## Background
Builders of packaging, handling and machining equipment need an AC servo motor with an absolute encoder for feed and indexing axes. A drive in the machine's cabinet powers and controls it, and provides the safe stop and overload protection. The load is held elsewhere, so no brake is needed.

## Goals
- 1.5 kW: 7.16 N m continuously at 2000 rpm in surroundings up to 40 °C, 21.5 N m for 3 s, top speed 3000 rpm.
- Smooth turning at slow feed.
- Position known at power-up, including whole turns, with no battery to replace.
- Shaft load of 490 N across, halfway along its projection, together with 196 N along it either way, for 20,000 h.
- 20,000 motors a year, as a middle-priced product.

## Constraints
- Supply: three phases, 200 V class, 8.6 A continuous and 28.4 A for 3 s. The encoder gets 5 V and answers over one RS-485 pair.
- Machine face: 130 mm square flange, 110 h7 pilot 4 mm high, four M8 bolts on a 145 mm circle.
- Shaft: 22 h6, 50 mm usable, tip 55 mm from the flange face, 8 × 7 × 42 key, M5 thread in the end. A 28 × 48 × 7 shaft seal must be possible as an option.
- Existing cables: a four-pin size 20 power plug (1 1/4-18 thread or bayonet) and a small ten-pin bayonet encoder plug, both entering from the same side.
- At most 155 mm behind the flange face and 130 mm from the axis to the top of the connectors. Nothing but the connectors and their mounts may stand outside the flange's square. At most 10 kg.
- IP67 with both plugs fitted, except where the shaft leaves. Insulation to class F.
- The maker is a motor manufacturer with machining, presswork, winding, moulding, fabrication and assembly, and has suppliers for castings, forgings, extrusions, sintered parts, electronics, rubber, surface treatment and standard parts.

---

## What the ratings ask for
Rated torque at 2000 rpm is 7.16 × 209 = 1500 W. The drive fixes the current, so the motor must give at least 7.16 / 8.6 = 0.83 N m/A. At 3000 rpm its voltage must still stay below 200 V. The load cases are 21.5 N m at the shaft, 490 N across it at 27.5 mm from the flange face, and 196 N along it.

## Torque inside 155 mm
I use a permanent-magnet rotor with neodymium arcs on its surface. Ferrite would reach a gap field of about 0.4 T against 0.92 T. The 66 mm stack would then grow to 66 × 0.92 / 0.4 = 152 mm, and the motor to about 230 mm behind the flange.

The stator is 122 mm outside and 69 mm in the bore. The magnets are 3.7 mm thick at the crown, and a 0.3 mm glass-fibre band holds them with the glue. Each magnet pulls outward with 0.0130 kg × 0.032 m × 314² = 41 N at top speed. The running gap over the band is 0.5 mm.

Ten poles and twelve teeth give a winding factor of 0.933. Eight poles on the same teeth give 0.866, which drops the rated torque to about 7.1 N m at 8.6 A after losses, just short of 7.16 N m.

This combination cogs 60 times a turn, every 6 degrees. The rotor core is therefore two packs offset by 3 degrees, half a cycle, so that their main cogging cancels. The key in each sheet stands 1.5 degrees off a pole, and the second pack goes on turned over. One die makes both packs.

## Turns between 8.6 A and 200 V
Each tooth carries 28 turns of 1.4 mm wire, with four coils in series per phase, or 112 turns. The torque constant is 3√2 × 112 × 0.933 × 0.92 T × 0.0345 m × 0.066 m = 0.93 N m/A. At 3000 rpm the line voltage is 0.93 × 314 / √3 = 169 V. With 24 turns the rated current gives only 6.5 N m after losses. With 36 turns the voltage reaches about 217 V, more than the supply has.

A phase has 19 m of wire, about 0.22 Ω cold, so the copper loses 3 × 8.6² × 0.22 = 49 W at rated current, and more when warm.

## Getting the wire into the slots
The slots open only a little over 2 mm at the bore. In a one-piece ring, a needle would have to pass there with wire 1.5 mm over its enamel. I divide the ring into twelve segments instead. Each tooth is wound in the open, then the segments hook together and are laser-welded along their outer seams.

The sheets are 0.5 mm M400-50A, stamped and bonded. The six sheets at each end of a segment are narrower, which makes room for the skirts of the moulded PPS-GF40 end insulators. The skirts reach 2.9 mm into the slot, and 0.25 mm PPSU liners lap them by 2.8 mm. That lap is the creepage path from wire to iron. PPSU film keeps its form at class F temperature.

A ring-shaped board of 155 °C FR4 laminate behind the stator joins the coils in star, which replaces twelve sets of hand-joined wire ends.

## Holding the stator when the aluminium grows
The housing is one casting that carries the flange, the front bearing and the stator. An extruded barrel with a separate front plate would put another register between bearing and stator, and the running gap is only 0.5 mm.

The stator is shrunk in with 0.09 to 0.11 mm of grip, before the welded ring's own tolerance. Aluminium grows about 0.0012 mm/K more than the steel over 122 mm, so the smallest grip is gone after some 75 K, near 100 °C. Above that the welds keep the ring closed and a 3 mm pin takes the torque: 21.5 / 0.058 = 370 N, or 52 MPa in shear. The pin's pressure on the groove wall and the load on the welds aren't worked out yet.

Housing and rear bracket are A356-T6 from gravity dies. Their thick flange, ridges and hub would trap gas in a pressure die, and trapped gas blisters in heat treatment. The thinner cover and connector pedestal are pressure die-cast in A380. Aluminium also keeps the motor within its mass limit.

## Shaft and bearings
The C45 shaft is 22 mm at the drive end. Peak torque gives 19 MPa on the 18 mm left under the keyway, and the side load gives 10.5 MPa in bending at the step to 28 mm. Tripled for notches, they combine to √(32² + 3 × 57²) = 104 MPa, under the 250 MPa or so that C45 bears lastingly.

The bearings are a 6206 in front and a 6204 behind, 94 mm apart. The side load puts 490 × (94 + 43.5) / 94 = 717 N on the front one and 227 N on the rear. The rear bearing is fixed and also takes 196 N plus the wave washer's 120 N. Its equivalent load is 0.56 × 227 + 1.8 × 316 = 696 N. With a catalogue rating near 12.7 kN that is about 33,700 h at 3000 rpm. The front one lasts longer.

I fix the rear bearing because the encoder sits there. Fixing the front one would add the housing's length and most of the shaft's to the encoder's gap. The front ring floats against the wave washer, and an O-ring round it resists creep.

## One millimetre for the encoder
A reflective sensor under the encoder board reads a glass disc on the shaft. A turn counter powered by the pulses of a small magnet replaces a battery. The board's underside is at 108 + 12 + 12.5 = 132.5 mm from the flange face, the sensor's window at 131.5 and the disc at 130.5, so the gap is 1.0 mm.

The five machined or moulded levels add up to 0.23 mm either way. Sensor, disc, bearing width and end play can take another 0.35 mm. A disc straight on its hub would be left with 0.42 mm with everything at its limit. Nothing would rub, but the sensor wants at least 0.5 mm. The hub's seat is therefore 0.5 mm lower, and a shim of 0.3 to 0.7 mm lies under the disc, chosen on each motor by the depth from the carrier's rim to that seat. Steps of 0.1 mm leave 1.0 − 0.05 − 0.35 = 0.60 mm. A steel disc in the cover shields the turn counter from outside magnets.

## Joints, leads and plugs
O-rings of 1.5 mm cord seal bracket and cover. Their grooves leave 1.17 mm, a squeeze of 22 %. Flat gaskets seal the pedestal and both receptacles.

Three 1.5 mm² leads rise from slots in the connection board through a silicone bushing into the pedestal. Slack there lets the power receptacle lift out for soldering. The earth lead has its own screw in the housing. The encoder's four wires make a loop, so that the cover comes off before the plug is pulled.

## Assembly and service
1. Press the pin into the housing, heat the housing and lower the finished stator along the pin. Fit the bushing and solder the leads from the open rear.
2. Set the rear bearing into the warmed bracket and screw on its retainer. Build and balance the rotor, press on the front bearing, then press on the bracket and add the circlip.
3. Lay the O-ring and the wave washer into the front bearing's seat, then guide the rotor in from behind. The 62 mm bearing passes the 69 mm bore.
4. Fit pedestal, encoder and cover. The disc gets its shim, then is centred while the shaft turns in its own bearings.

Four screws open the encoder. Four more release the bracket with the rotor.

## Check against the brief
- **Rated torque:** 7.6 N m by calculation, a margin of 6 %. Losses take roughly 0.2 N m (44 W in the iron) and 0.15 N m (sealed bearings), which leaves 0.93 × 8.6 − 0.35 = 7.6 N m. A 60 mm stack would leave 7.2 − 0.35 = 6.9 N m, 4 % too little, so the stack is 66 mm. Torque and temperature to be tested at 40 °C.
- **Peak torque:** estimated at 22 N m for 60 mm, so 22 × 66 / 60 = 24 N m with the 66 mm stack. To be tested. The receptacle's 23 A is a lasting rating, exceeded for the 3 s, so its maker must confirm 28.4 A for that time.
- **3000 rpm:** 169 V without load. Torque at that speed to be tested.
- **Smoothness:** to be tested.
- **Shaft loads for 20,000 h:** met for bearing fatigue, 33,700 h at the rear. Grease life to be tested.
- **Absolute position without battery:** room is provided, but sensor and turn counter aren't in the model yet and must be laid out on the board. The shim keeps the gap at 0.60 mm or more, where the sensor wants 0.5 mm. Reading at the 0.60 mm extreme to be tested.
- **Supply:** provided for. Heating at 8.6 A and 28.4 A to be tested.
- **Machine face, shaft and plugs:** face and shaft met, with a 130 mm flange, 110 h7 pilot 4 mm high, four 9 mm holes for M8 bolts on 145 mm, and 22 h6 over 50 mm, tip at 55 mm, 8 × 7 × 42 key and M5 thread. Both plugs enter from above. Their keys and pin layouts must be compared with the existing cables.
- **Seal option:** met. The 48 mm seat is 7.2 mm deep and bored to H8, and the 28 mm running surface is h11, ground without twist to Ra 0.4. The lip runs at π × 0.028 × 50 = 4.4 m/s at top speed, so shafts for motors with the seal have that surface induction-hardened to 55 HRC before grinding.
- **Size:** met, 144.1 of 155 mm behind the flange with the label, and 118 of 130 mm above the axis. Apart from the connectors and the pedestal, everything stays within the flange's square.
- **Mass:** met, below 8.5 kg of the 10 kg allowed.
- **IP67:** to be tested. The shaft passage has only the bearing's own seals.
- **Class F:** to be tested as a system. PBT is usually rated to about 140 °C, not 155 °C, so the end insulators are moulded in the dearer PPS-GF40. The connection board is of a 155 °C laminate too.
- **20,000 a year:** dies, moulds and stamping suit it, but capacity isn't shown. Cycle times, above all for 12 × 20,000 = 240,000 wound teeth, and the price are still to be worked out.

The main open point is the shrink fit, which lets go near 100 °C and then relies on welds and pin. The housing's temperature and the strength of both must be settled before release. If they fall short, the stator needs more grip or a stronger key.

design.py (build123d, millimetres) builds the pieces and their assembly, and ends with product, the parts list, where each made piece names the folder of its shop programs. Its other words: bodies: what moves as one, the first standing still; joins: how the copies of a body hold; joints: a tree, each at 0 in the pose drawn; flexible: thin and springy; cables: drawn only; order: each copy with the way it comes from, and how far; show: about six seconds of the product at work; stands: false if it is held, hung or bolted down; mounted: what a wall, door or bench holds; in_place: wound, tied or threaded where it sits; carries: the load of its use; yearly: how many are made in a year; spec: the ratings, loads, sizes and flows of such a product; drives: what moves each axis; tools: tool points with their payload; tolerances: datums, sizes and fits that matter, by piece. Part 1 of 2:

FILE: design.py
"""AC servo motor: 1.5 kW, 7.16 N m at 2000 rpm, 130 flange, ten poles, twelve teeth, absolute encoder.

Motor coordinates: z runs back along the shaft from the flange face, y is up, x is to the right from behind.
"""

import math

from build123d import *


# Housing
FRAME = 130
FLANGE_T = 11.5
FLANGE_CORNER_D = 165
BOLT_CIRCLE, BOLT_HOLE = 145, 9  # for M8, ISO 273 medium
SPOT_D, SPOT_DEEP = 16.5, 0.3  # seat of an M8 washer, ISO 7089
JACK_AT, JACK_THREAD = (-60, 48), 6
PILOT_D, PILOT_H, PILOT_INSIDE_D = 110, 4, 104  # h7
HOUSING_L = 108
BARREL_D = 129
RIDGE = 42  # half the width of each flat side
RIDGE_R, CHANNEL_R, BLEND_R = 3, 5, 1.5
BODY_DRAFT, CORE_DRAFT = 0.5, 1
STOCK, POUR_STOCK = 0.6, 1.2  # on the faces that are cut, in pressure and in gravity dies
RECESS_Z, FRONT_WALL = 8, 5
BOSS_D, BOSS_FACE_Z, BOSS_END_Z = 72, 1, 23.5
SEAL_D, SEAL_HUB_D, SEAL_HUB_Z = 48, 54, -2  # seat of the optional 28 x 48 x 7 oil seal, which is empty
RIBS, RIB_T, RIB_DRAFT, RIB_TOP_Z = 6, 3.5, 3.5, -0.5
INNER_RIB_Z = 18
LEAD_IN = 0.5
RELIEF_W, RELIEF_DEEP = 2, 0.4
SEAT_Y, SEAT_MARGIN, SEAT_R = 63.5, 0.5, 3.5  # bare flat under the pedestal and the earth lug
WINDOW_W, WINDOW_L, WINDOW_R = 18, 5, 2.2  # for the phase leads
BUSHING_L, BUSHING_FLANGE, BUSHING_LIP, BUSHING_GRIP = 3, 1, 0.7, 0.4
EARTH_AT = (14.5, 98)  # x and z
PIN_AT, PIN_TIP_Y = (-16, 89), 57  # x and z of the pin under the pedestal that keys the stator
PIN_D, PIN_L, PIN_GRIP, PIN_PLAY = 3, 8, 0.02, 0.1
CORNER_SCREW = (36, 59)  # bracket screws here, cover screws mirrored, each four times round
TAP_DRILL = {2.5: 2.05, 3: 2.5, 4: 3.3, 5: 4.2, 6: 5}
PITCH = {2.5: 0.45, 3: 0.5, 4: 0.7, 5: 0.8, 6: 1}
CLEARANCE = {2.5: 2.9, 3: 3.4, 4: 4.5, 5: 5.5}
BRACKET_TAP, PEDESTAL_TAP, RECEPTACLE_TAP, HUB_TAP = 10, 6.8, 5.5, 7.5  # depths of full thread

# Stator
STATOR_D, STATOR_BORE = 122, 69
STATOR_GRIP = 0.09  # shrunk into a K6 bore: 0.09 to 0.11, which lasts to about 100 C; beyond that the ring holds by its welds, and the torque by its pin
SEAM_R = 0.5  # room for the laser weld along each joint of the segments
STACK_Z, STACK_L = 27, 66  # 60 would leave 6.9 N m after friction and iron losses
LAMINATION_T = 0.5
LAYERS = round(STACK_L / LAMINATION_T)
TEETH = 12
TOOTH_W, YOKE_AT = 11, 53
SHOE_ROOT, SHOE_TIP, SHOE_W = 36.1, 35, 15.8
SLOT_R = 0.6
TONGUE_AT, TONGUE_D, TONGUE_OUT, TONGUE_PLAY = 58.2, 2.6, 0.8, 0.03  # its centre stands past the seam, so that it hooks into the next segment
PEG_AT, PEG_L, PEG_W, PEG_H, PEG_PLAY = 56, 6, 2, 2.5, 0.2
SKIRT_T, SKIRT_L, SKIRT_PLAY = 0.8, 2.9, 0.05  # of the end insulators: it reaches into the slot, flush with the tooth, and the liner laps it
END_LAYERS = math.ceil(SKIRT_L / LAMINATION_T)  # narrower sheets at each end of a segment, which make room for the skirt
LINER_T, LINER_LAP = 0.25, 2.8  # the lap is the creepage from wire to iron
LINER_L = STACK_L - 2 * (SKIRT_L - LINER_LAP)
LINER_YOKE_LEG, LINER_SHOE_LEG = 8.35, 3
SEPARATOR_W, SEPARATOR_L = 18, STACK_L + 6  # stands between the two coils of a slot, and between the ends of their liners
SADDLE_H = 1.5
PLATE_END = 57.3  # of the end insulators: it stays clear of the housing's cast wall under the stator's shoulder
SUPPORT_T, SUPPORT_H, SUPPORT_GAP, SUPPORT_SPAN = 1.6, 6.2, 15, 26.6
INNER_SUPPORT_AT, INNER_SUPPORT_T, INNER_SUPPORT_H = 34.6, 1.4, 4.5
FORK_W, FORK_BACK, FORK_AHEAD = 3.3, 1.7, 0.8  # holds the start of the coil upright
POST_AT, POST_D, POST_H, POST_PEG_D, POST_PEG_PLAY = (55.5, 3), 2.8, 7, 1.6, 0.2  # carries and places the connection board
MOULD_DRAFT = 1
WIRE_D, WIRE_PITCH = 1.4, 1.52  # 1.5 over the enamel
WIRE_POINT = 0.5  # the ends are stripped and pointed, and find their holes from 0.7 off
TURNS = (11, 10, 7)  # by layer; four coils in series give 0.93 N m/A warm, and 24 N m at the peak current
COIL_START = (54.6, -2.5)
BOARD_T, TAIL = 1.6, 1.3
STAR_BOARD_D, STAR_BOARD_BORE, STAR_BOARD_Z = 114, 76, STACK_Z + STACK_L + POST_H
WIRE_HOLE, WIRE_LEAN = 2, 0.2  # the holes stand inward of the ends, which lean against their walls
LEAD_D, LEAD_PITCH, LEAD_Y = 2.1, 6.2, 52.5
LEAD_AT = [(LEAD_PITCH * i, LEAD_Y) for i in (-1, 0, 1)]  # U, V, W: the ends of three plated slots in the board's rim
WINDOW_Z = STAR_BOARD_Z + BOARD_T / 2  # the leads drop straight through the window into these slots

# Bearings
FRONT_BEARING, FRONT_BEARING_Z = (30, 62, 16), 8  # 6206: bore, outside, width
REAR_BEARING, REAR_BEARING_Z = (20, 47, 14), 103  # 6204
JOURNAL_GRIP = 0.01  # k5
CREEP_GROOVE_Z, CREEP_GROOVE_DEEP = 12, 1.25  # for an O-ring that keeps the floating ring centred and from creeping when the housing is warm
WAVE_OD, WAVE_ID, WAVE_T, WAVE_H = 61.6, 52.3, 0.7, 2.8
RETAINER_D, RETAINER_BORE, RETAINER_T, RETAINER_GAP = 71, 42, 3, 0.2  # its screws take 0.6 N m
CLIP_T, CLIP_GROOVE_D, CLIP_GROOVE_W = 1.2, 19, 1.3  # DIN 471

# Shaft and rotor
SHAFT_D, SHAFT_OUT, SHAFT_USABLE = 22, 55, 50  # h6
SEAL_LAND_D, TIP_CHAMFER = 28, 1
KEY_W, KEY_H, KEY_L, KEY_FROM_TIP, KEYWAY_DEEP = 8, 7, 42, 3, 4  # DIN 6885 A
KEYWAY_W = KEY_W - 0.04  # 8 P9: 7.949 to 7.985
KEY_ANGLE = 155
END_THREAD, END_TAP, END_CENTRE_D = 5, 12, 8
COLLAR_D, CORE_BORE, CORE_GRIP, REAR_SHOULDER_D = 37, 34, 0.08, 26  # the core's seat is knurled
STUB_D, STUB_Z, STUB_L, STUB_TAP, STUB_CENTRE_D = 10, 120, 5, 6.5, 4.5
POLES, SKEW = 10, 3
CORE_D, CORE_RIB = 60, (0.8, 1.2)
CORE_KEY_W, CORE_KEY_H, CORE_KEY_PLAY, CORE_KEYWAY_DEEP = 3, 1.3, 0.06, 1.5  # half the skew off a pole: the second pack goes on turned over
MAGNET_T, MAGNET_EDGE, MAGNET_ARC, MAGNET_L, GLUE = 3.7, 1.45, 33, 32.8, 0.05
BAND_T = 0.3  # leaves a running gap of 0.5
RING_D, RING_T, RING_HOLE_CIRCLE, RING_HOLE = 64, 1.5, 50, 5

# Rear bracket, from its joint with the housing
BRACKET_T, LUG_T = 10, 4
NOTCH_R, NOTCH_BACK = 5.5, 5
SPIGOT_L, SPIGOT_WALL, SPIGOT_TIP_WALL, SPIGOT_PLAY = 6.7, 3.5, 2.3, 0.04  # with 3.2 of register beyond the O-ring
COVER_SPIGOT_L = 4.2
LEAD_NOTCH, LEAD_NOTCH_Y, LEAD_NOTCH_DEEP = (22, 10), 59, 2.5  # in the spigot, for the leads and their bushing
CORD, GROOVE_W, GROOVE_DEEP, GROOVE_AT = 1.5, 2, 1.15, 1  # O-rings
WEB_T, HUB_D, HUB_BOSS_D, HUB_SCREW_CIRCLE = 4.5, 57, 9, 61
PAD_D, PAD_Z, SHOULDER_BORE = 72, 12, 41  # seat and pilot of the encoder
RETAINER_ANGLE, CARRIER_ANGLE = 30, 90

# Encoder cover, from its joint with the bracket
COVER_Z, COVER_L, COVER_FLANGE_T = HOUSING_L + BRACKET_T, 26, 6
COVER_D, COVER_BORE, COVER_BACK_T, COVER_DRAFT = 114, 107, 3.5, 1.5
COVER_RING_D, COVER_RING_H = 119, 1.5
TOWER_X, TOWER_W, TOWER_TOP, TOWER_BLEND = 29.5, 26, 64.5, 2
TOWER_CORE = (20.4, 12.6)

# Encoder
DISC_HUB_D, DISC_HUB_L, DISC_HUB_BORE_L, DISC_HUB_PLAY = 16, 11, 5.3, 0.02
DISC_SEAT_D, DISC_SEAT_T = 30, 2
DISC_D, DISC_T = 44, 1
DISC_SHIM_T = 0.5  # the middle one of 0.3 to 0.7, chosen on each motor
COUNT_MAGNET = (12, 8, 3)  # outside, bore, thickness
CARRIER_D, CARRIER_H, CARRIER_WALL, CARRIER_BOSS_D = 53, 12.5, 2.2, 7.4
CARRIER_PILOT_L, CARRIER_PLAY = 2, 0.15
DOWEL_CIRCLE, DOWEL_D, DOWEL_HOLE, DOWEL_ANGLES = 50.6, 1.6, 1.8, (30, 150)
ENCODER_BOARD_D, ENCODER_BOARD_Z = 70, HOUSING_L + PAD_Z + CARRIER_H
SENSOR_H, SENSOR_SOLDER = 0.9, 0.1  # the angle sensor's QFN-32 case under the board, and the solder that it stands on
READ_GAP = 1  # from the sensor's window to the code disc; it reads at 0.5 to 1.5
DISC_SEAT_Z = ENCODER_BOARD_Z - SENSOR_SOLDER - SENSOR_H - READ_GAP - DISC_T - DISC_SHIM_T - STUB_Z
SOCKET_X, SOCKET = 31, (4.1, 8.3, 4.3)  # JST GH, four ways
SHIELD_D, SHIELD_T = 101, 1.2  # keeps outside magnets from the turn counter
PLUG, PLUG_IN, PLUG_PITCH, PLUG_GRIP = (5.7, 6.2, 2.9), 3.2, 1.25, 0.05
HARNESS_D, LOOP_X, LOOP_Y, LOOP_Z = 0.9, 41.5, -26, 126  # a loop that lets the cover come off before the plug

# Pedestal and receptacles
PEDESTAL_BASE, PEDESTAL_H, PEDESTAL_R, PEDESTAL_WALL = 45, 31.3, 3, 3
FOOT_W, FOOT_L, FOOT_T, FOOT_R, FOOT_SCREW_GRID = 66, 37, 6.3, 2, (58, 24)
PEDESTAL_MOUTH, PEDESTAL_MOUTH_R = 31, 13
GASKET_T, GASKET_FITTED = 1, 0.8
GASKET_STEP_W = PEDESTAL_BASE + 1  # the foot's ears stand on metal on either side of the gasket
POWER_Z, POWER_TOP = 85, 118
POWER_FLANGE, POWER_FLANGE_T, POWER_HOLES = 38, 3.2, 29.4  # MIL-DTL-5015 shell 20
POWER_THREAD_D, POWER_THREAD_PITCH, POWER_THREAD_Z, POWER_THREAD_TURNS = 31.75, 25.4 / 18, 7.5, 5  # 1 1/4-18 UNEF
POWER_NOSE_D, POWER_BORE, POWER_TAIL_D, POWER_TAIL_L = 30.2, 26.5, 29, 7
POWER_PIN_D, POWER_PIN_GRID, POWER_CUP_Z, POWER_FACE_Z, POWER_TIP_Z = 2.4, 11, -12, 8, 16
SIGNAL_Z, SIGNAL_TOP = 131, 75
SIGNAL_FLANGE, SIGNAL_FLANGE_T, SIGNAL_HOLES = 25.4, 2, 18.3
SIGNAL_NOSE_D, SIGNAL_BORE, SIGNAL_TAIL_D, SIGNAL_TAIL_L = 15.6, 12, 13.4, 5
SIGNAL_PIN_D, SIGNAL_CUP_Z, SIGNAL_FACE_Z, SIGNAL_TIP_Z = 0.8, -8, 2, 6
SIGNAL_KEY_W, SIGNAL_KEY_H, SIGNAL_KEY_UNDER = 1.5, 0.8, 1  # in the bore, from just under its mouth: the plug meets it before the pins
SIGNAL_PINS = [(2.2 * (i - (n - 1) / 2), y) for n, y in ((3, -2.2), (4, 0), (3, 2.2)) for i in range(n)]
LUG_PALM, LUG_PALM_T, LUG_BARREL_D, LUG_BARREL_L, LUG_REACH = 8, 0.8, 3.9, 5, 12  # DIN 46234
LOCK_WASHER_D, LOCK_WASHER_W, LOCK_WASHER_T = 7.6, 1.5, 0.9  # DIN 127 B

# Labels
LABEL_T = 0.1
NAMEPLATE, NAMEPLATE_Z = (51, 41), 50
WARNING_SIDE = 23

LOW = (Align.CENTER, Align.CENTER, Align.MIN)
HIGH = (Align.CENTER, Align.CENTER, Align.MAX)
TURNED_OVER = Rot(180, 0, 0)


def lean(depth, degrees):
    return depth * math.tan(math.radians(degrees))


def polar(radius, degrees):
    return radius * math.cos(math.radians(degrees)), radius * math.sin(math.radians(degrees))


def four_round(x, y):
    return [(x, y), (-y, x), (-x, -y), (y, -x)]


def grid(across, along):
    return [(i * across / 2, j * along / 2) for i, j in ((-1, -1), (1, -1), (1, 1), (-1, 1))]


BOLTS = [polar(BOLT_CIRCLE / 2, 45 + 90 * i) for i in range(4)]
BRACKET_SCREWS = four_round(*CORNER_SCREW)
COVER_SCREWS = four_round(-CORNER_SCREW[0], CORNER_SCREW[1])
RETAINER_SCREWS = [polar(HUB_SCREW_CIRCLE / 2, RETAINER_ANGLE + 120 * i) for i in range(3)]
CARRIER_SCREWS = [polar(HUB_SCREW_CIRCLE / 2, CARRIER_ANGLE + 120 * i) for i in range(3)]
FOOT_SHIFT = (FOOT_L - PEDESTAL_BASE) / 2  # the foot is flush with the pedestal's back
FOOT_SCREWS = [(x, y + FOOT_SHIFT) for x, y in grid(*FOOT_SCREW_GRID)]
DOWELS = [polar(DOWEL_CIRCLE / 2, a) for a in DOWEL_ANGLES]
TOOTH_ANGLES = [90 + 360 / TEETH * (k + 0.5) for k in range(TEETH)]
REGISTER_AT = GROOVE_AT + GROOVE_W  # where the land of a spigot begins


def outline(points, plane=Plane.XY):
    """A face through (u, v) or (u, v, corner radius)."""
    with BuildSketch() as face:
        Polygon(*[p[:2] for p in points], align=None)
        for u, v, radius in (p for p in points if len(p) == 3):
            fillet(face.vertices().sort_by_distance((u, v, 0))[0], radius)
    return plane * face.sketch


def half_section(points):
    """A face through (radius, z), to be revolved about Z."""
    return outline(points, Plane.XZ)


def drilled_depth(thread, depth):
    return round(depth + 1.7 * PITCH[thread], 1)


def blind_thread(thread, depth):
    """Half section of a tapped hole that goes down from z = 0, with the drill's point."""
    core, floor = TAP_DRILL[thread] / 2, drilled_depth(thread, depth)
    return half_section([(0, 0), (thread / 2, 0), (thread / 2, -depth), (core, -depth), (core, -floor), (0, -floor - lean(core, 20))])


def tapped_hole(thread, depth):
    with BuildPart() as hole:
        revolve(blind_thread(thread, depth), Axis.Z)
    return hole.part


def top_plane(y, z=0, x=0):
    """A plane that looks up, its v toward the flange."""
    return Plane((x, y, z), x_dir=(1, 0, 0), z_dir=(0, 1, 0))


def body_length(origin, start, end):
    """The body from start to end, in a piece whose z = 0 lies at origin: a barrel with four flat sides, and bolt channels between them."""
    with BuildPart() as body:
        with BuildSketch(Plane.XY.offset(start)) as section:
            Circle(BARREL_D / 2)
            Rectangle(FRAME - 10, FRAME - 10, mode=Mode.INTERSECT)
            for turn in (0, 90):
                Rectangle(FRAME, 2 * RIDGE, rotation=turn)
            for rank, radius in ((-1, RIDGE_R), (0, CHANNEL_R)):
                fillet(section.vertices().group_by(lambda v: round(Vector(v).length, 2))[rank], radius)
        extrude(amount=end - start)
        draft(body.faces().sort_by(Axis.Z)[1:-1], Plane.XY.offset(-origin), BODY_DRAFT)
    return body.part


def ribs(floor, top, inner, outer, start):
    """Radial ribs from the wall at z = floor to z = top."""
    with BuildPart() as star:
        with BuildSketch(Plane.XY.offset(-0.3)):
            with PolarLocations((inner + outer) / 2, RIBS, start):
                Rectangle(outer - inner, RIB_T)
        extrude(amount=abs(top - floor) + 0.3, taper=RIB_DRAFT)
    return Pos(0, 0, floor) * Rot(180 * (top < floor), 0, 0) * star.part


def rib_roots(casting):
    """The edges where the flanks of the ribs meet the walls."""
    flanks = casting.faces().filter_by(GeomType.PLANE).filter_by(lambda face: abs(abs(face.normal_at().Z) - math.sin(math.radians(RIB_DRAFT))) < 1e-4)
    return [edge for face in flanks for edge in face.edges().sort_by(Axis.Z, reverse=face.normal_at().Z < 0)[:-1]]


def housing_casting():
    wall_z, bore, seat = RECESS_Z + FRONT_WALL, STATOR_D / 2 - POUR_STOCK, FRONT_BEARING[1] / 2 - POUR_STOCK
    floor_z, end_z, nose = FRONT_BEARING_Z - WAVE_H + POUR_STOCK, HOUSING_L + POUR_STOCK, -PILOT_H - POUR_STOCK
    with BuildPart() as casting:
        # the body, blended into the flange, which is then trimmed to its outline
        add(body_length(0, -POUR_STOCK, end_z))
        with Locations((0, 0, FLANGE_T)):
            Cylinder(FRAME, FLANGE_T + POUR_STOCK, align=HIGH)
        fillet(casting.faces().filter_by(Axis.Z).sort_by(Axis.Z)[1].inner_wires()[0].edges(), BLEND_R)
        with BuildSketch(Plane.XY.offset(-POUR_STOCK)) as flange:
            side = FRAME + 2 * lean(POUR_STOCK, BODY_DRAFT)
            Rectangle(side, side)
            Circle(FLANGE_CORNER_D / 2, mode=Mode.INTERSECT)
            fillet(flange.vertices(), RIDGE_R)
        extrude(amount=end_z + POUR_STOCK, taper=BODY_DRAFT, mode=Mode.INTERSECT)
        revolve(half_section([(0, nose), (PILOT_D / 2 + POUR_STOCK, nose), (PILOT_D / 2 + POUR_STOCK + 0.3, 0), (0, 0)]), Axis.Z)
        # recess inside the pilot, with the bearing boss and the seal hub, which is cast solid under the sprue
        revolve(half_section([
            (0, nose), (PILOT_INSIDE_D / 2, nose), (PILOT_INSIDE_D / 2 - 1, RECESS_Z, 2), (BOSS_D / 2 + 1.5, RECESS_Z, 2),
            (BOSS_D / 2 + 0.5, BOSS_FACE_Z, 2.5), (SEAL_HUB_D / 2 + 0.5, BOSS_FACE_Z, 1.5), (SEAL_HUB_D / 2, SEAL_HUB_Z, 0.8), (0, SEAL_HUB_Z)]), Axis.Z, mode=Mode.SUBTRACT)
        add(ribs(RECESS_Z, RIB_TOP_Z, SEAL_D / 2 + 1, PILOT_D / 2 - 1, 90))
        # room for the stator and the front bearing
        revolve(half_section([
            (0, end_z), (bore, end_z), (bore - lean(end_z - wall_z, CORE_DRAFT), wall_z, 2), (BOSS_D / 2 + 0.3, wall_z, 2), (BOSS_D / 2 - 0.3, BOSS_END_Z - 3.5),
            (BOSS_D / 2 - 3, BOSS_END_Z), (seat, BOSS_END_Z), (seat - 0.7, floor_z, 1.5), (0, floor_z)]), Axis.Z, mode=Mode.SUBTRACT)
        add(ribs(wall_z, INNER_RIB_Z, BOSS_D / 2 - 2, STATOR_D / 2, 0))
        fillet(rib_roots(casting), BLEND_R)
    return casting.part


def make_housing():
    bore, seat, floor_z = STATOR_D / 2, FRONT_BEARING[1] / 2, FRONT_BEARING_Z - WAVE_H
    with BuildPart() as housing:
        add(housing_casting())
        # flange face and pilot
        revolve(half_section([
            (PILOT_INSIDE_D / 2 - 1, -PILOT_H), (PILOT_D / 2 - LEAD_IN, -PILOT_H), (PILOT_D / 2, LEAD_IN - PILOT_H), (PILOT_D / 2, 0, 0.4),
            (FRAME, 0), (FRAME, -2 * PILOT_H), (PILOT_INSIDE_D / 2 - 1, -2 * PILOT_H)]), Axis.Z, mode=Mode.SUBTRACT)
        # seal seat, and bearing bore with its O-ring groove
        revolve(half_section([
            (0, SEAL_HUB_Z), (SEAL_D / 2 + LEAD_IN, SEAL_HUB_Z), (SEAL_D / 2, SEAL_HUB_Z + LEAD_IN), (SEAL_D / 2, floor_z),
            (seat, floor_z, 0.4), (seat, BOSS_END_Z - LEAD_IN), (seat + LEAD_IN, BOSS_END_Z), (0, BOSS_END_Z)]), Axis.Z, mode=Mode.SUBTRACT)
        with Locations((0, 0, CREEP_GROOVE_Z)):
            Cylinder(seat + CREEP_GROOVE_DEEP, GROOVE_W, align=LOW, mode=Mode.SUBTRACT)
        # stator bore with its relief, and the rear face
        revolve(half_section([
            (0, STACK_Z), (bore + RELIEF_DEEP, STACK_Z), (bore + RELIEF_DEEP, STACK_Z + RELIEF_W), (bore, STACK_Z + RELIEF_W), (bore, HOUSING_L - 1),
            (bore + 0.4, HOUSING_L), (FRAME, HOUSING_L), (FRAME, HOUSING_L + 2), (0, HOUSING_L + 2)]), Axis.Z, mode=Mode.SUBTRACT)
        # bolt holes and jacking hole with chamfered mouths, and the washers' seats
        for places, diameter in ((BOLTS, BOLT_HOLE), ([JACK_AT], JACK_THREAD)):
            with Locations(*places):
                Cylinder(diameter / 2, FLANGE_T, align=LOW, mode=Mode.SUBTRACT)
                Cone(diameter / 2 + LEAD_IN, diameter / 2, LEAD_IN, align=LOW, mode=Mode.SUBTRACT)
        with Locations(*[(x, y, FLANGE_T - SPOT_DEEP) for x, y in BOLTS]):
            Cylinder(SPOT_D / 2, HOUSING_L, align=LOW, mode=Mode.SUBTRACT)
        with Locations(*[(x, y, HOUSING_L) for x, y in BRACKET_SCREWS]):
            add(tapped_hole(5, BRACKET_TAP), mode=Mode.SUBTRACT)
        # pedestal seat, open to the rear
        with BuildSketch(top_plane(SEAT_Y, POWER_Z + SEAT_R)):
            RectangleRounded(FOOT_W + 2 * SEAT_MARGIN, PEDESTAL_BASE + 2 * (SEAT_MARGIN + SEAT_R), SEAT_R)
        extrude(amount=2, mode=Mode.SUBTRACT)
        with BuildSketch(top_plane(SEAT_Y, WINDOW_Z)):
            RectangleRounded(WINDOW_W, WINDOW_L, WINDOW_R)
        extrude(amount=-6, mode=Mode.SUBTRACT)
        with Locations(top_plane(SEAT_Y, POWER_Z)), Locations(*FOOT_SCREWS):
            add(tapped_hole(4, PEDESTAL_TAP), mode=Mode.SUBTRACT)
        for (x, z), diameter in ((EARTH_AT, 4), (PIN_AT, PIN_D - PIN_GRIP)):
            with Locations(top_plane(SEAT_Y, z, x)):
                Cylinder(diameter / 2, 7, align=HIGH, mode=Mode.SUBTRACT)
    return housing.part


def bracket_casting():
    outer, inner, rear, seat = STATOR_D / 2 + POUR_STOCK, STATOR_D / 2 - SPIGOT_WALL, COVER_BORE / 2, REAR_BEARING[1] / 2 - POUR_STOCK
    nose, hub_z, web_z = -SPIGOT_L - POUR_STOCK, REAR_BEARING_Z + RETAINER_GAP - HOUSING_L - POUR_STOCK, BRACKET_T - WEB_T
    shoulder_z, face, pad = REAR_BEARING_Z + REAR_BEARING[2] - HOUSING_L - POUR_STOCK, BRACKET_T + POUR_STOCK, PAD_Z + POUR_STOCK
    with BuildPart() as casting:
        add(body_length(HOUSING_L, -POUR_STOCK, face))
        Cylinder(inner + 1, 3 * BRACKET_T, mode=Mode.SUBTRACT)
        # spigots, web and bearing hub, which is cast shut under the sprue
        revolve(half_section([
            (0, shoulder_z), (seat - 0.6, shoulder_z, 1.5), (seat, hub_z), (HUB_D / 2, hub_z), (HUB_D / 2 + 0.6, web_z, 2),
            (inner - 0.6, web_z, 2), (STATOR_D / 2 - SPIGOT_TIP_WALL, nose), (outer, nose), (outer + 0.3, -POUR_STOCK), (inner + 2, -POUR_STOCK), (inner + 2, face),
            (rear + POUR_STOCK + 0.3, face), (rear + POUR_STOCK, face + COVER_SPIGOT_L), (rear - SPIGOT_WALL, face + COVER_SPIGOT_L), (rear - SPIGOT_WALL - 0.5, BRACKET_T, 1.5),
            (PAD_D / 2 + 1, BRACKET_T, 1.5), (PAD_D / 2, pad), (0, pad)]), Axis.Z)
        with BuildSketch(Plane.XY.offset(web_z + 0.3)):
            with Locations(*RETAINER_SCREWS, *CARRIER_SCREWS):
                Circle(HUB_BOSS_D / 2 + 0.5)
        extrude(amount=hub_z - web_z - 0.3, taper=3)
        add(ribs(web_z, 0, HUB_SCREW_CIRCLE / 2, inner + 1, RETAINER_ANGLE))
        fillet(rib_roots(casting), BLEND_R)
        # notches for the heads of the bracket screws
        with BuildSketch(Plane.XY.offset(LUG_T)):
            with PolarLocations(0, 4), Locations((CORNER_SCREW[0] - NOTCH_R - NOTCH_BACK, CORNER_SCREW[1] - NOTCH_R)):
                RectangleRounded(30, 20, NOTCH_R, align=(Align.MIN, Align.MIN))
        extrude(amount=BRACKET_T, taper=-3, mode=Mode.SUBTRACT)
    return casting.part


def spigot_profile(diameter, length, root, way):
    """(radius, z) of a spigot with its O-ring groove, from the root to the end."""
    r = (diameter - SPIGOT_PLAY) / 2
    steps = [(r, 0), (r, GROOVE_AT), (r - GROOVE_DEEP, GROOVE_AT), (r - GROOVE_DEEP, REGISTER_AT), (r, REGISTER_AT), (r, length - LEAD_IN), (r - LEAD_IN, length)]
    return [(radius, root + way * along) for radius, along in steps]


def make_rear_bracket():
    seat, hub_z = REAR_BEARING[1] / 2, REAR_BEARING_Z + RETAINER_GAP - HOUSING_L
    shoulder_z, pilot = REAR_BEARING_Z + REAR_BEARING[2] - HOUSING_L, SHOULDER_BORE / 2
    with BuildPart() as bracket:
        add(bracket_casting())
        # motor side: joint face, spigot, hub face, bearing bore and the encoder's pilot
        revolve(half_section([
            (FRAME, 0), *spigot_profile(STATOR_D, SPIGOT_L, 0, -1), (PAD_D / 2 + 5, -SPIGOT_L), (PAD_D / 2 + 5, hub_z), (seat + LEAD_IN, hub_z), (seat, hub_z + LEAD_IN),
            (seat, shoulder_z, 0.4), (pilot, shoulder_z), (pilot, PAD_Z), (0, PAD_Z), (0, -BRACKET_T), (FRAME, -BRACKET_T)]), Axis.Z, mode=Mode.SUBTRACT)
        # encoder side: joint face, spigot and pad
        revolve(half_section([
            (FRAME, BRACKET_T), *spigot_profile(COVER_BORE, COVER_SPIGOT_L, BRACKET_T, 1), (PAD_D / 2 + 5, BRACKET_T + COVER_SPIGOT_L), (PAD_D / 2 + 5, PAD_Z), (pilot + LEAD_IN, PAD_Z),
            (pilot, PAD_Z - LEAD_IN), (0, PAD_Z - LEAD_IN), (0, 2 * BRACKET_T), (FRAME, 2 * BRACKET_T)]), Axis.Z, mode=Mode.SUBTRACT)
        with BuildSketch(Plane((0, LEAD_NOTCH_Y, -SPIGOT_L))):
            SlotOverall(*LEAD_NOTCH)
        extrude(amount=LEAD_NOTCH_DEEP, mode=Mode.SUBTRACT)
        for places, diameter in ((BRACKET_SCREWS, CLEARANCE[5]), (COVER_SCREWS, 4)):
            with Locations(*places):
                Cylinder(diameter / 2, 3 * BRACKET_T, mode=Mode.SUBTRACT)
        with Locations(*[Pos(x, y, PAD_Z) for x, y in CARRIER_SCREWS], *[Pos(x, y, hub_z) * TURNED_OVER for x, y in RETAINER_SCREWS]):
            add(tapped_hole(3, HUB_TAP), mode=Mode.SUBTRACT)
    return bracket.part


def tower_mouth():
    with BuildSketch(top_plane(TOWER_TOP + STOCK, SIGNAL_Z - COVER_Z, TOWER_X)) as mouth:
        for turn in (0, 90):
            Rectangle(*TOWER_CORE, rotation=turn)
        fillet(mouth.vertices(), 1.8)
    return mouth.sketch


def harness_hole():
    """The cored way from the encoder receptacle down into the cover, between its four screws."""
    with BuildPart() as hole:
        extrude(tower_mouth(), amount=-34, taper=1.2)
    return hole.part


def cover_room():
    inner, back = COVER_BORE / 2 - 0.3, COVER_L - COVER_BACK_T
    return half_section([(0, -STOCK), (inner, -STOCK), (inner - lean(back, 2), back, 1.5), (0, back)])


def cover_outside():
    ring_z, top = COVER_FLANGE_T + COVER_RING_H, TOWER_TOP + STOCK
    with BuildPart() as outside:
        # cup and tower, blended into each other; a slide forms the tower's top, which has no draft and so even stock
        with BuildSketch(Plane.XY.offset(-STOCK)) as section:
            Circle(COVER_D / 2 + lean(ring_z + STOCK, COVER_DRAFT))
            with Locations((TOWER_X, 0)):
                Rectangle(TOWER_W + STOCK, top + 2, align=(Align.CENTER, Align.MIN))
            fillet(section.vertices().filter_by(lambda v: 0 < v.Y < top), TOWER_BLEND)
        extrude(amount=COVER_L + STOCK)
        draft(outside.faces().sort_by(Axis.Z)[1:-1], Plane.XY.offset(-STOCK), COVER_DRAFT)
        fillet(outside.faces().sort_by(Axis.Z)[-1].edges().filter_by(lambda e: e.center().Y < top), 1)
        split(bisect_by=top_plane(top), keep=Keep.BOTTOM)
        revolve(half_section([
            (0, 0), (COVER_RING_D / 2 + 0.4, 0), (COVER_RING_D / 2, ring_z, 0.5), (COVER_D / 2 + 0.2, ring_z, 0.8), (COVER_D / 2 - 0.3, ring_z + 2), (0, ring_z + 2)]), Axis.Z)
        add(body_length(COVER_Z, -STOCK, COVER_FLANGE_T))
    return outside.part


def cover_casting():
    with BuildPart() as casting:
        add(cover_outside())
        revolve(cover_room(), Axis.Z, mode=Mode.SUBTRACT)
        add(harness_hole(), mode=Mode.SUBTRACT)
    return casting.part


def make_encoder_cover():
    bore = COVER_BORE / 2
    with BuildPart() as cover:
        add(cover_casting())
        revolve(half_section([
            (0, -1), (FRAME, -1), (FRAME, 0), (bore + 0.4, 0), (bore, 1), (bore, COVER_SPIGOT_L + 0.5), (bore - 1, COVER_SPIGOT_L + 1.5), (0, COVER_SPIGOT_L + 1.5)]), Axis.Z, mode=Mode.SUBTRACT)
        with Locations(*COVER_SCREWS):
            Cylinder(CLEARANCE[4] / 2, COVER_FLANGE_T, align=LOW, mode=Mode.SUBTRACT)
        with Locations(top_plane(TOWER_TOP, SIGNAL_Z - COVER_Z, TOWER_X)):
            Box(2 * TOWER_W, 2 * TOWER_W, 2, align=LOW, mode=Mode.SUBTRACT)
            with Locations(*grid(SIGNAL_HOLES, SIGNAL_HOLES)):
                add(tapped_hole(2.5, RECEPTACLE_TAP), mode=Mode.SUBTRACT)
    return cover.part


def pedestal_lofts(beyond, inside):
    """Bottom and top section of the pedestal's outside or inside, carried on by beyond."""
    less = 2 * PEDESTAL_WALL * inside
    with BuildSketch(Plane.XY.offset(-beyond)) as bottom:
        RectangleRounded(PEDESTAL_BASE - less, PEDESTAL_BASE - less, PEDESTAL_R + 2 * inside)
    with BuildSketch(Plane.XY.offset(PEDESTAL_H + beyond)) as top:
        if inside:
            RectangleRounded(PEDESTAL_MOUTH, PEDESTAL_MOUTH, PEDESTAL_MOUTH_R)
        else:
            RectangleRounded(POWER_FLANGE - 0.5, POWER_FLANGE - 0.5, PEDESTAL_R)
    return [bottom.sketch, top.sketch]


def pedestal_casting():
    with BuildPart() as casting:
        loft(pedestal_lofts(STOCK, False), ruled=True)
        with BuildSketch(Plane((0, FOOT_SHIFT, -STOCK))):
            RectangleRounded(FOOT_W, FOOT_L, FOOT_R)
        extrude(amount=FOOT_T + STOCK, taper=2)
        fillet(casting.edges().filter_by(GeomType.BSPLINE).filter_by_position(Axis.Z, FOOT_T - 0.01, FOOT_T + 0.01), 0.5)
        loft(pedestal_lofts(STOCK, True), ruled=True, mode=Mode.SUBTRACT)
    return casting.part


def make_pedestal():
    with BuildPart() as pedestal:
        add(pedestal_casting())
        split(bisect_by=Plane.XY, keep=Keep.TOP)
        split(bisect_by=Plane.XY.offset(PEDESTAL_H), keep=Keep.BOTTOM)
        Box(GASKET_STEP_W, 2 * PEDESTAL_BASE, GASKET_FITTED, align=LOW, mode=Mode.SUBTRACT)
        with Locations(*FOOT_SCREWS):
            Cylinder(CLEARANCE[4] / 2, FOOT_T, align=LOW, mode=Mode.SUBTRACT)
        with Locations((0, 0, PEDESTAL_H)), Locations(*grid(POWER_HOLES, POWER_HOLES)):
            add(tapped_hole(3, RECEPTACLE_TAP), mode=Mode.SUBTRACT)
    return pedestal.part


def make_pedestal_gasket():
    with BuildPart() as gasket:
        with BuildSketch():
            RectangleRounded(PEDESTAL_BASE, PEDESTAL_BASE, PEDESTAL_R)
            RectangleRounded(PEDESTAL_BASE - 2 * PEDESTAL_WALL - 0.2, PEDESTAL_BASE - 2 * PEDESTAL_WALL - 0.2, PEDESTAL_R + 2, mode=Mode.SUBTRACT)
        extrude(amount=GASKET_T)
    return gasket.part


def make_lead_bushing():
    with BuildPart() as bushing:
        for over, height in ((BUSHING_GRIP, -BUSHING_L), (2 * BUSHING_LIP, BUSHING_FLANGE)):
            with BuildSketch():
                RectangleRounded(WINDOW_W + over, WINDOW_L + over, WINDOW_R + over / 2)
            extrude(amount=height)
        chamfer(bushing.faces().sort_by(Axis.Z)[0].edges(), 0.4)
        with GridLocations(LEAD_PITCH, 0, len(LEAD_AT), 1):
            Cylinder(LEAD_D / 2, 3 * BUSHING_L, mode=Mode.SUBTRACT)
    return bushing.part


def flange_face(side, holes, hole_d, bore):
    with BuildSketch() as flange:
        RectangleRounded(side, side, PEDESTAL_R)
        Circle(bore / 2, mode=Mode.SUBTRACT)
        with Locations(*grid(holes, holes)):
            Circle(hole_d / 2, mode=Mode.SUBTRACT)
    return flange.sketch


def make_power_gasket():
    with BuildPart() as gasket:
        extrude(flange_face(POWER_FLANGE, POWER_HOLES, 3, POWER_TAIL_D + 0.5), amount=GASKET_T)
    return gasket.part


def make_signal_gasket():
    with BuildPart() as gasket:
        extrude(flange_face(SIGNAL_FLANGE, SIGNAL_HOLES, 3, SIGNAL_TAIL_D + 0.5), amount=GASKET_T)
    return gasket.part


def shaft_steps():
    """(diameter, z where it ends) from the tip back."""
    return [(SHAFT_D, SHAFT_USABLE - SHAFT_OUT), (SEAL_LAND_D, FRONT_BEARING_Z - 1), (FRONT_BEARING[0] + JOURNAL_GRIP, FRONT_BEARING_Z + FRONT_BEARING[2]),
            (COLLAR_D, STACK_Z - RING_T), (CORE_BORE + CORE_GRIP, STACK_Z + STACK_L + RING_T + 1), (REAR_SHOULDER_D, REAR_BEARING_Z),
            (REAR_BEARING[0] + JOURNAL_GRIP, STUB_Z), (STUB_D - DISC_HUB_PLAY, STUB_Z + STUB_L)]


def shaft_profile():
    """(radius, z) or (radius, z, fillet) along the shaft, with a lead-in at each step."""
    steps, roots = shaft_steps(), {SHAFT_D: 1}
    points = [(SHAFT_D / 2 - TIP_CHAMFER, -SHAFT_OUT), (SHAFT_D / 2, TIP_CHAMFER - SHAFT_OUT)]
    for (d, z), (after, _) in zip(steps, steps[1:]):
        edge = 0.3 if COLLAR_D in (d, after) or abs(d - after) < 3 else LEAD_IN
        if after > d:
            points += [(d / 2, z, roots.get(d, 0.4)), (after / 2 - edge, z), (after / 2, z + edge)]
        else:
            points += [(d / 2, z - edge), (d / 2 - edge, z), (after / 2, z, roots.get(after, 0.4))]
    d, z = steps[-1]
    return points + [(d / 2, z - LEAD_IN), (d / 2 - LEAD_IN, z)]


KEY_Z = KEY_FROM_TIP + KEY_L / 2 - SHAFT_OUT
CORE_KEYWAY = (STACK_Z + 0.1, STACK_Z + STACK_L + RING_T + 2)  # centres of its ends
CLIP_Z = REAR_BEARING_Z + REAR_BEARING[2]
SHAFT_GROOVES = [(CLIP_GROOVE_D, CLIP_Z, CLIP_GROOVE_W), (CORE_BORE - 0.4, STACK_Z - RING_T, 0.5)]  # circlip; relief at the collar


def make_shaft():
    end = STUB_Z + STUB_L
    with BuildPart() as shaft:
        revolve(half_section([(0, -SHAFT_OUT), *shaft_profile(), (0, end)]), Axis.Z)
        for d, z, width in SHAFT_GROOVES:
            revolve(half_section([(d / 2, z), (COLLAR_D, z), (COLLAR_D, z + width), (d / 2, z + width)]), Axis.Z, mode=Mode.SUBTRACT)
        # tapped centre holes after DIN 332 D, without its counterbore
        for plane, thread, depth, mouth in ((Plane((0, 0, -SHAFT_OUT), z_dir=(0, 0, -1)), END_THREAD, END_TAP, END_CENTRE_D), (Plane.XY.offset(end), 3, STUB_TAP, STUB_CENTRE_D)):
            with Locations(plane):
                add(tapped_hole(thread, depth), mode=Mode.SUBTRACT)
                Cone(0, mouth / 2, lean(mouth / 2, 60), align=HIGH, mode=Mode.SUBTRACT)
        with BuildSketch(Plane((SHAFT_D / 2 - KEYWAY_DEEP, 0, KEY_Z), x_dir=(0, 0, 1), z_dir=(1, 0, 0))):
            SlotOverall(KEY_L, KEYWAY_W)
        extrude(amount=KEY_H, mode=Mode.SUBTRACT)
        # keyway of the rotor packs, open to the rear
        with BuildSketch(Plane((CORE_BORE / 2 - CORE_KEYWAY_DEEP, 0, 0), x_dir=(0, 0, 1), z_dir=(1, 0, 0))):
            with Locations((sum(CORE_KEYWAY) / 2, 0)):
                SlotCenterToCenter(CORE_KEYWAY[1] - CORE_KEYWAY[0], CORE_KEY_W + CORE_KEY_PLAY)
        extrude(amount=KEY_H, mode=Mode.SUBTRACT)
    return shaft.part


def make_key():
    with BuildPart() as key:
        with BuildSketch():
            SlotOverall(KEY_L, KEY_W)
        extrude(amount=KEY_H)
        chamfer(key.faces().sort_by(Axis.Z)[0].edges() + key.faces().sort_by(Axis.Z)[-1].edges(), 0.3)
    return key.part


def segment_face(flank):
    """A twelfth of the stator. flank: the corners of one side of the tooth, from inside the bore to the yoke."""
    half, far, yoke = 180 / TEETH, STATOR_D / 2 + 5, flank[-1][0]
    side, hook = [*flank, (yoke, lean(yoke, half)), (far, lean(far, half))], math.degrees(TONGUE_OUT / TONGUE_AT)
    with BuildSketch() as flat:
        add(outline([(u, -v, *r) for u, v, *r in side] + side[::-1]))
        Circle((STATOR_D + STATOR_GRIP) / 2, mode=Mode.INTERSECT)
        Circle(STATOR_BORE / 2, mode=Mode.SUBTRACT)
        fillet(flat.vertices().filter_by(lambda v: abs(abs(v.Y) - flank[0][1]) < 1e-3 and v.X < SHOE_ROOT), 0.3)
        with Locations(polar(TONGUE_AT, hook + half)):
            Circle(TONGUE_D / 2)
        with Locations(polar(TONGUE_AT, hook - half)):
            Circle(TONGUE_D / 2 + TONGUE_PLAY, mode=Mode.SUBTRACT)
        with Locations(*[polar(STATOR_D / 2, way * half) for way in (-1, 1)]):
            Circle(SEAM_R, mode=Mode.SUBTRACT)
        with Locations((PEG_AT, 0)):
            SlotOverall(PEG_L + PEG_PLAY, PEG_W + PEG_PLAY, rotation=90, mode=Mode.SUBTRACT)
        # groove in the back: the winder's chuck holds it there, and on the first tooth it takes the housing's pin
        with Locations(Rot(0, 0, -TOOTH_ANGLES[0]) * Pos(PIN_AT[0], PIN_TIP_Y - PIN_PLAY)):
            RectangleRounded(PIN_D + PIN_PLAY, PIN_L, 0.3, align=(Align.CENTER, Align.MIN), mode=Mode.SUBTRACT)
    return flat.sketch


def make_stator_lamination():
    with BuildPart() as lamination:
        extrude(segment_face([(SHOE_TIP - 3, SHOE_W / 2), (SHOE_TIP, SHOE_W / 2), (SHOE_ROOT, TOOTH_W / 2, SLOT_R), (YOKE_AT, TOOTH_W / 2, SLOT_R)]), amount=LAMINATION_T)
    return lamination.part


def make_end_lamination():
    room = SKIRT_T + SKIRT_PLAY
    with BuildPart() as lamination:
        extrude(segment_face([(SHOE_TIP - 3, TOOTH_W / 2 - room), (YOKE_AT + room, TOOTH_W / 2 - room, SLOT_R + room)]), amount=LAMINATION_T)
    return lamination.part


def make_end_insulator():
    half, inner, span = TOOTH_W / 2 + LINER_T, INNER_SUPPORT_AT + INNER_SUPPORT_T, SUPPORT_SPAN / 2
    with BuildPart() as insulator:
        # saddle over the tooth's end
        with BuildSketch(Plane.YZ.offset(inner - 0.5)):
            RectangleRounded(2 * half, 2 * SADDLE_H + 0.02, SADDLE_H)
            Rectangle(2 * half, 2 * SADDLE_H, align=(Align.CENTER, Align.MAX), mode=Mode.SUBTRACT)
        extrude(amount=YOKE_AT - inner + 1)
        # plate on the yoke, and the peg that enters it
        back = YOKE_AT + SUPPORT_T + 0.4
        extrude(outline([(YOKE_AT, -span), (back, -span), (PLATE_END, -PEG_L / 2 - 1), (PLATE_END, PEG_L / 2 + 1), (back, span), (YOKE_AT, span)]),
                amount=SADDLE_H + 0.01, taper=MOULD_DRAFT)
        with BuildSketch():
            with Locations((PEG_AT, 0)):
                SlotOverall(PEG_L, PEG_W, rotation=90)
        extrude(amount=-PEG_H, taper=MOULD_DRAFT)
        # skirts along shoe, flank and yoke of both slots
        neck = TOOTH_W / 2 - SKIRT_T
        with BuildSketch():
            add(outline([(INNER_SUPPORT_AT, neck), (YOKE_AT + SKIRT_T, neck, SLOT_R + SKIRT_T), (YOKE_AT + SKIRT_T, span), (YOKE_AT, span), (YOKE_AT, TOOTH_W / 2, SLOT_R),
                         (SHOE_ROOT, TOOTH_W / 2, SLOT_R), (SHOE_TIP, SHOE_W / 2), (SHOE_TIP - SKIRT_T, SHOE_W / 2)]))
            mirror(about=Plane.XZ)
        extrude(amount=SKIRT_L, dir=(0, 0, -1))
        # supports that keep the coil in
        with BuildSketch():
            with Locations(*[(YOKE_AT + SUPPORT_T / 2, way * (SUPPORT_SPAN + SUPPORT_GAP) / 4) for way in (-1, 1)]):
                Rectangle(SUPPORT_T, (SUPPORT_SPAN - SUPPORT_GAP) / 2)
        extrude(amount=SUPPORT_H, taper=MOULD_DRAFT)
        with BuildSketch():
            with Locations((inner - INNER_SUPPORT_T / 2, 0)):
                RectangleRounded(INNER_SUPPORT_T, SHOE_W + 1, 0.5)
        extrude(amount=INNER_SUPPORT_H, taper=MOULD_DRAFT)
        # fork round the coil's start, open toward its first turn
        (start, _), (first, _) = winding()[1:3]
        with BuildSketch(Plane((*COIL_START, 0), x_dir=first - start)):
            with Locations((-FORK_BACK, 0)):
                Rectangle(FORK_BACK + FORK_AHEAD, FORK_W, align=(Align.MIN, Align.CENTER))
        extrude(amount=SUPPORT_H, taper=MOULD_DRAFT / 2)
        with BuildSketch(Plane((*COIL_START, SADDLE_H + 0.01), x_dir=first - start)):
            with Locations((FORK_W / 2, 0)):
                SlotCenterToCenter(FORK_W, WIRE_D)
        extrude(amount=SUPPORT_H, taper=-MOULD_DRAFT / 2, mode=Mode.SUBTRACT)
        # post and peg for the connection board
        with Locations(POST_AT):
            Cone(POST_D / 2 + lean(POST_H, MOULD_DRAFT), POST_D / 2, POST_H, align=LOW)
            with Locations((0, 0, POST_H)):
                Cone(POST_PEG_D / 2, POST_PEG_D / 2 - 0.3, BOARD_T, align=LOW)
    return insulator.part


LINER_SHOE_BEND = math.degrees(math.atan2((SHOE_W - TOOTH_W) / 2, SHOE_ROOT - SHOE_TIP))


def liner_side(inset, longer=0):
    """One face of the liner, from the yoke leg's end at x = 0, along the tooth's flank at y = 0, to the shoe leg's end."""
    web, (u, v), leg = SHOE_ROOT - YOKE_AT, polar(1, 180 - LINER_SHOE_BEND), LINER_SHOE_LEG + longer
    return [(-inset, LINER_YOKE_LEG + longer), (-inset, inset, SLOT_R - inset), (web + lean(inset, LINER_SHOE_BEND / 2), inset, SLOT_R - inset),
            (web + leg * u + inset * v, leg * v - inset * u)]


def make_slot_liner():
    with BuildPart() as liner:
        extrude(outline(liner_side(0)[::-1] + liner_side(LINER_T)), amount=LINER_L / 2, both=True)
    return liner.part


def make_phase_separator():
    with BuildPart() as separator:
        with BuildSketch():
            RectangleRounded(SEPARATOR_W, SEPARATOR_L, 1, align=(Align.MAX, Align.CENTER))
        extrude(amount=LINER_T)
    return separator.part


def winding():
    """Corners of the wire's way round a tooth, each with its bend radius. Turns step sideways at the front end and climb a layer along a flank."""
    def corner(layer, place, side, rear):
        out = WIRE_PITCH * (layer + 0.5)
        z = STACK_L + SADDLE_H + out if rear else -SADDLE_H - out
        return Vector(YOKE_AT - LINER_T - WIRE_PITCH * (place + 0.5), side * (TOOTH_W / 2 + LINER_T + out), z), SADDLE_H + out

    turns = [(0, i) for i in range(TURNS[0])] + [(1, TURNS[1] - 1 - i) for i in range(TURNS[1])] + [(2, i + 1) for i in range(TURNS[2] + 1)]
    top, (first, radius) = STACK_L + POST_H + BOARD_T + TAIL, corner(0, 0, 1, True)
    way = [(Vector(*COIL_START, top), 0), (Vector(*COIL_START, first.Z), radius), (first, radius)]
    for (_, place), (layer, next_place) in zip(turns, turns[1:]):
        way += [corner(layer, place, 1, False), corner(layer, next_place, -1, False), corner(layer, next_place, -1, True), corner(layer, next_place, 1, True)]
    return way[:-2] + [(Vector(way[-2][0].X, way[-2][0].Y, top), 0)]


def wire_runs(way):
    """The straights and arcs along a way of (corner, bend radius), end to end."""
    start, runs = way[0][0], []
    for (before, _), (at, radius), (after, _) in zip(way, way[1:], way[2:]):
        into, out = (at - before).normalized(), (after - at).normalized()
        back = lean(radius, into.get_angle(out) / 2)
        runs += [Edge.make_line(start, at - into * back), Edge.make_tangent_arc(at - into * back, into, at + out * back)]
        start = at + out * back
    return runs + [Edge.make_line(start, way[-1][0])]


def make_coil():
    with BuildPart() as coil:
        with BuildSketch(Plane(winding()[0][0], z_dir=(0, 0, -1))):
            Circle(WIRE_D / 2)
        sweep(path=Wire(wire_runs(winding())), clean=False)
        chamfer(coil.edges().group_by(Axis.Z)[-1], WIRE_POINT)
    return coil.part

def coil_ends(tooth):
    """Where a tooth's start and finish meet the connection board."""
    way = winding()
    return [tuple((end - (WIRE_LEAN, 0, 0)).rotate(Axis.Z, TOOTH_ANGLES[tooth]))[:2] for end in (way[0][0], way[-1][0])]


def star_board_blank():
    """A ring with a notch in its rim for the peg of each end insulator."""
    with BuildSketch() as blank:
        Circle(STAR_BOARD_D / 2)
        Circle(STAR_BOARD_BORE / 2, mode=Mode.SUBTRACT)
        with PolarLocations(0, TEETH, TOOTH_ANGLES[0]), Locations((POST_AT[0] + POST_D / 2, POST_AT[1])):
            SlotCenterToCenter(POST_D, POST_PEG_D + POST_PEG_PLAY, mode=Mode.SUBTRACT)
    return blank.sketch


def make_connection_board():
    with BuildPart() as board:
        with BuildSketch():
            add(star_board_blank())
            with Locations(*[end for tooth in range(TEETH) for end in coil_ends(tooth)]):
                Circle(WIRE_HOLE / 2, mode=Mode.SUBTRACT)
            with Locations(*[(x, STAR_BOARD_D / 2) for x, _ in LEAD_AT]):
                SlotCenterToCenter(STAR_BOARD_D - 2 * LEAD_Y, LEAD_D, rotation=90, mode=Mode.SUBTRACT)
        extrude(amount=BOARD_T)
    return board.part


def make_rotor_lamination():
    with BuildPart() as lamination:
        with BuildSketch() as flat:
            Circle(CORE_D / 2)
            with PolarLocations(CORE_D / 2, POLES, 180 / POLES - SKEW / 2):
                Rectangle(2 * CORE_RIB[0], CORE_RIB[1])  # ribs that space the magnets
            fillet(flat.vertices().group_by(lambda v: round(Vector(v).length, 2))[-1], 0.3)
            Circle(CORE_BORE / 2, mode=Mode.SUBTRACT)
            with Locations((CORE_BORE / 2, 0)):
                RectangleRounded(2 * CORE_KEY_H, CORE_KEY_W, 0.3)
        extrude(amount=LAMINATION_T)
    return lamination.part


def make_rotor_magnet():
    seat, edge, half = CORE_D / 2 + GLUE, CORE_D / 2 + MAGNET_EDGE, MAGNET_ARC / 2
    with BuildPart() as magnet:
        with BuildSketch():
            with BuildLine():
                ThreePointArc(polar(seat, -half), (seat, 0), polar(seat, half))
                ThreePointArc(polar(edge, -half), (CORE_D / 2 + MAGNET_T, 0), polar(edge, half))
                for way in (-1, 1):
                    Line(polar(seat, way * half), polar(edge, way * half))
            make_face()
        extrude(amount=MAGNET_L / 2, both=True)
    return magnet.part


def make_magnet_band():
    with BuildPart() as band:
        with BuildSketch():
            Circle(CORE_D / 2 + MAGNET_T + BAND_T)
            Circle(CORE_D / 2 + MAGNET_T, mode=Mode.SUBTRACT)
        extrude(amount=STACK_L)
    return band.part


def make_balance_ring():
    with BuildPart() as ring:
        with BuildSketch():
            Circle(RING_D / 2)
            Circle(CORE_BORE / 2, mode=Mode.SUBTRACT)
            with PolarLocations(RING_HOLE_CIRCLE / 2, POLES):
                Circle(RING_HOLE / 2, mode=Mode.SUBTRACT)  # for balancing putty
        extrude(amount=RING_T)
    return ring.part


def make_inner_ring(bore, outside, width):
    a, b = bore / 2, bore / 2 + 0.16 * (outside - bore)
    with BuildPart() as ring:
        revolve(half_section([(a, 0, 1), (b, 0), (b, width), (a, width, 1)]), Axis.Z)
        with Locations((0, 0, width / 2)):
            Torus((bore + outside) / 4, 0.15 * (outside - bore) + 0.03, mode=Mode.SUBTRACT)
    return ring.part


def make_outer_ring(bore, outside, width):
    # with its seals, and its row of balls as one ring
    a, b, c = bore / 2 + 0.16 * (outside - bore) + 0.05, outside / 2 - 0.14 * (outside - bore), outside / 2
    seal = [(b, 1.3), (a, 1.3), (a, 0.5), (b, 0.5), (b, 0), (c, 0, 1)]
    with BuildPart() as ring:
        revolve(half_section(seal + [(r, width - z, *more) for r, z, *more in seal[::-1]]), Axis.Z)
        with Locations((0, 0, width / 2)):
            Torus((bore + outside) / 4, 0.15 * (outside - bore))
    return ring.part


def make_wave_washer():
    def wave(radius):
        rise = (WAVE_H - WAVE_T) / 2
        return Edge.make_spline([(*polar(radius, a), rise + rise * math.cos(math.radians(3 * a))) for a in range(0, 360, 10)], periodic=True)

    with BuildPart() as washer:
        extrude(Face.make_surface_from_curves(wave(WAVE_ID / 2), wave(WAVE_OD / 2)), amount=WAVE_T, dir=(0, 0, 1))
    return washer.part


def make_bearing_retainer():
    with BuildPart() as retainer:
        with BuildSketch():
            Circle(RETAINER_D / 2)
            Circle(RETAINER_BORE / 2, mode=Mode.SUBTRACT)
            with Locations(*RETAINER_SCREWS):
                Circle(CLEARANCE[3] / 2, mode=Mode.SUBTRACT)
        extrude(amount=RETAINER_T)
    return retainer.part


def make_circlip(back=2.6, lug=4, gap=3.6, hole=2):
    inner, across = CLIP_GROOVE_D / 2, (gap + lug) / 2
    with BuildPart() as clip:
        with BuildSketch():
            with Locations((0, 0.2 * back)):
                Circle(inner + 0.8 * back)
            with Locations((-across, -0.6 * inner), (across, -0.6 * inner)):
                Rectangle(lug, inner + lug, align=(Align.CENTER, Align.MAX))
            Circle(inner + lug, mode=Mode.INTERSECT)
            Circle(inner, mode=Mode.SUBTRACT)
            Rectangle(gap, inner + 2 * lug, align=(Align.CENTER, Align.MAX), mode=Mode.SUBTRACT)
            down = math.sqrt((inner + lug - hole) ** 2 - across**2)
            with Locations((-across, -down), (across, -down)):
                Circle(hole / 2, mode=Mode.SUBTRACT)
        extrude(amount=CLIP_T)
    return clip.part


def groove_floor(spigot):
    return spigot - SPIGOT_PLAY - 2 * GROOVE_DEEP


def make_o_ring(bore):
    """As it lies in its groove."""
    with BuildPart() as ring:
        Torus((bore + CORD) / 2, CORD / 2)
    return ring.part


def make_stator_pin():
    """ISO 2338."""
    with BuildPart() as pin:
        Cylinder(PIN_D / 2, PIN_L, align=LOW)
        chamfer(pin.edges().filter_by(GeomType.CIRCLE), 0.1 * PIN_D)
    return pin.part


def disc_hub_profile():
    """(radius, z) of the hub's outside, from the shaft's shoulder back."""
    r, seat, under = DISC_HUB_D / 2, DISC_SEAT_D / 2, DISC_SEAT_Z - DISC_SEAT_T
    return [(r - 0.3, 0), (r, 0.3), (r, under, 0.4), (seat, under), (seat, DISC_SEAT_Z), (r, DISC_SEAT_Z, 0.2), (r, DISC_HUB_L - 0.3), (r - 0.3, DISC_HUB_L)]


POCKET_D, POCKET_Z = COUNT_MAGNET[0] + 0.2, DISC_HUB_L - COUNT_MAGNET[2]


def make_disc_hub():
    with BuildPart() as hub:
        revolve(half_section([
            (STUB_D / 2 + LEAD_IN, 0), *disc_hub_profile(), (POCKET_D / 2, DISC_HUB_L), (POCKET_D / 2, POCKET_Z, 0.2), (CLEARANCE[3] / 2, POCKET_Z),
            (CLEARANCE[3] / 2, DISC_HUB_BORE_L), (STUB_D / 2, DISC_HUB_BORE_L, 0.2), (STUB_D / 2, LEAD_IN)]), Axis.Z)
    return hub.part


def make_code_disc():
    with BuildPart() as disc:
        with BuildSketch():
            Circle(DISC_D / 2)
            Circle(DISC_HUB_D / 2 + 0.2, mode=Mode.SUBTRACT)  # room to centre it on the running shaft
        extrude(amount=DISC_T)
    return disc.part


def make_disc_shim():
    with BuildPart() as shim:
        with BuildSketch():
            Circle(DISC_SEAT_D / 2)
            Circle(DISC_HUB_D / 2 + 0.2, mode=Mode.SUBTRACT)
        extrude(amount=DISC_SHIM_T)
    return shim.part


def make_count_magnet():
    outside, bore, thick = COUNT_MAGNET
    with BuildPart() as magnet:
        revolve(half_section([(bore / 2, 0, 0.2), (outside / 2, 0, 0.2), (outside / 2, thick, 0.2), (bore / 2, thick, 0.2)]), Axis.Z)
    return magnet.part


def carrier_room():
    bore, mouth = SHOULDER_BORE / 2 - CARRIER_WALL, CARRIER_D / 2 - CARRIER_WALL
    return half_section([(0, -CARRIER_PILOT_L), (bore - 0.1, -CARRIER_PILOT_L), (bore, CARRIER_WALL), (mouth - 0.2, CARRIER_WALL, 1), (mouth, CARRIER_H), (0, CARRIER_H)])
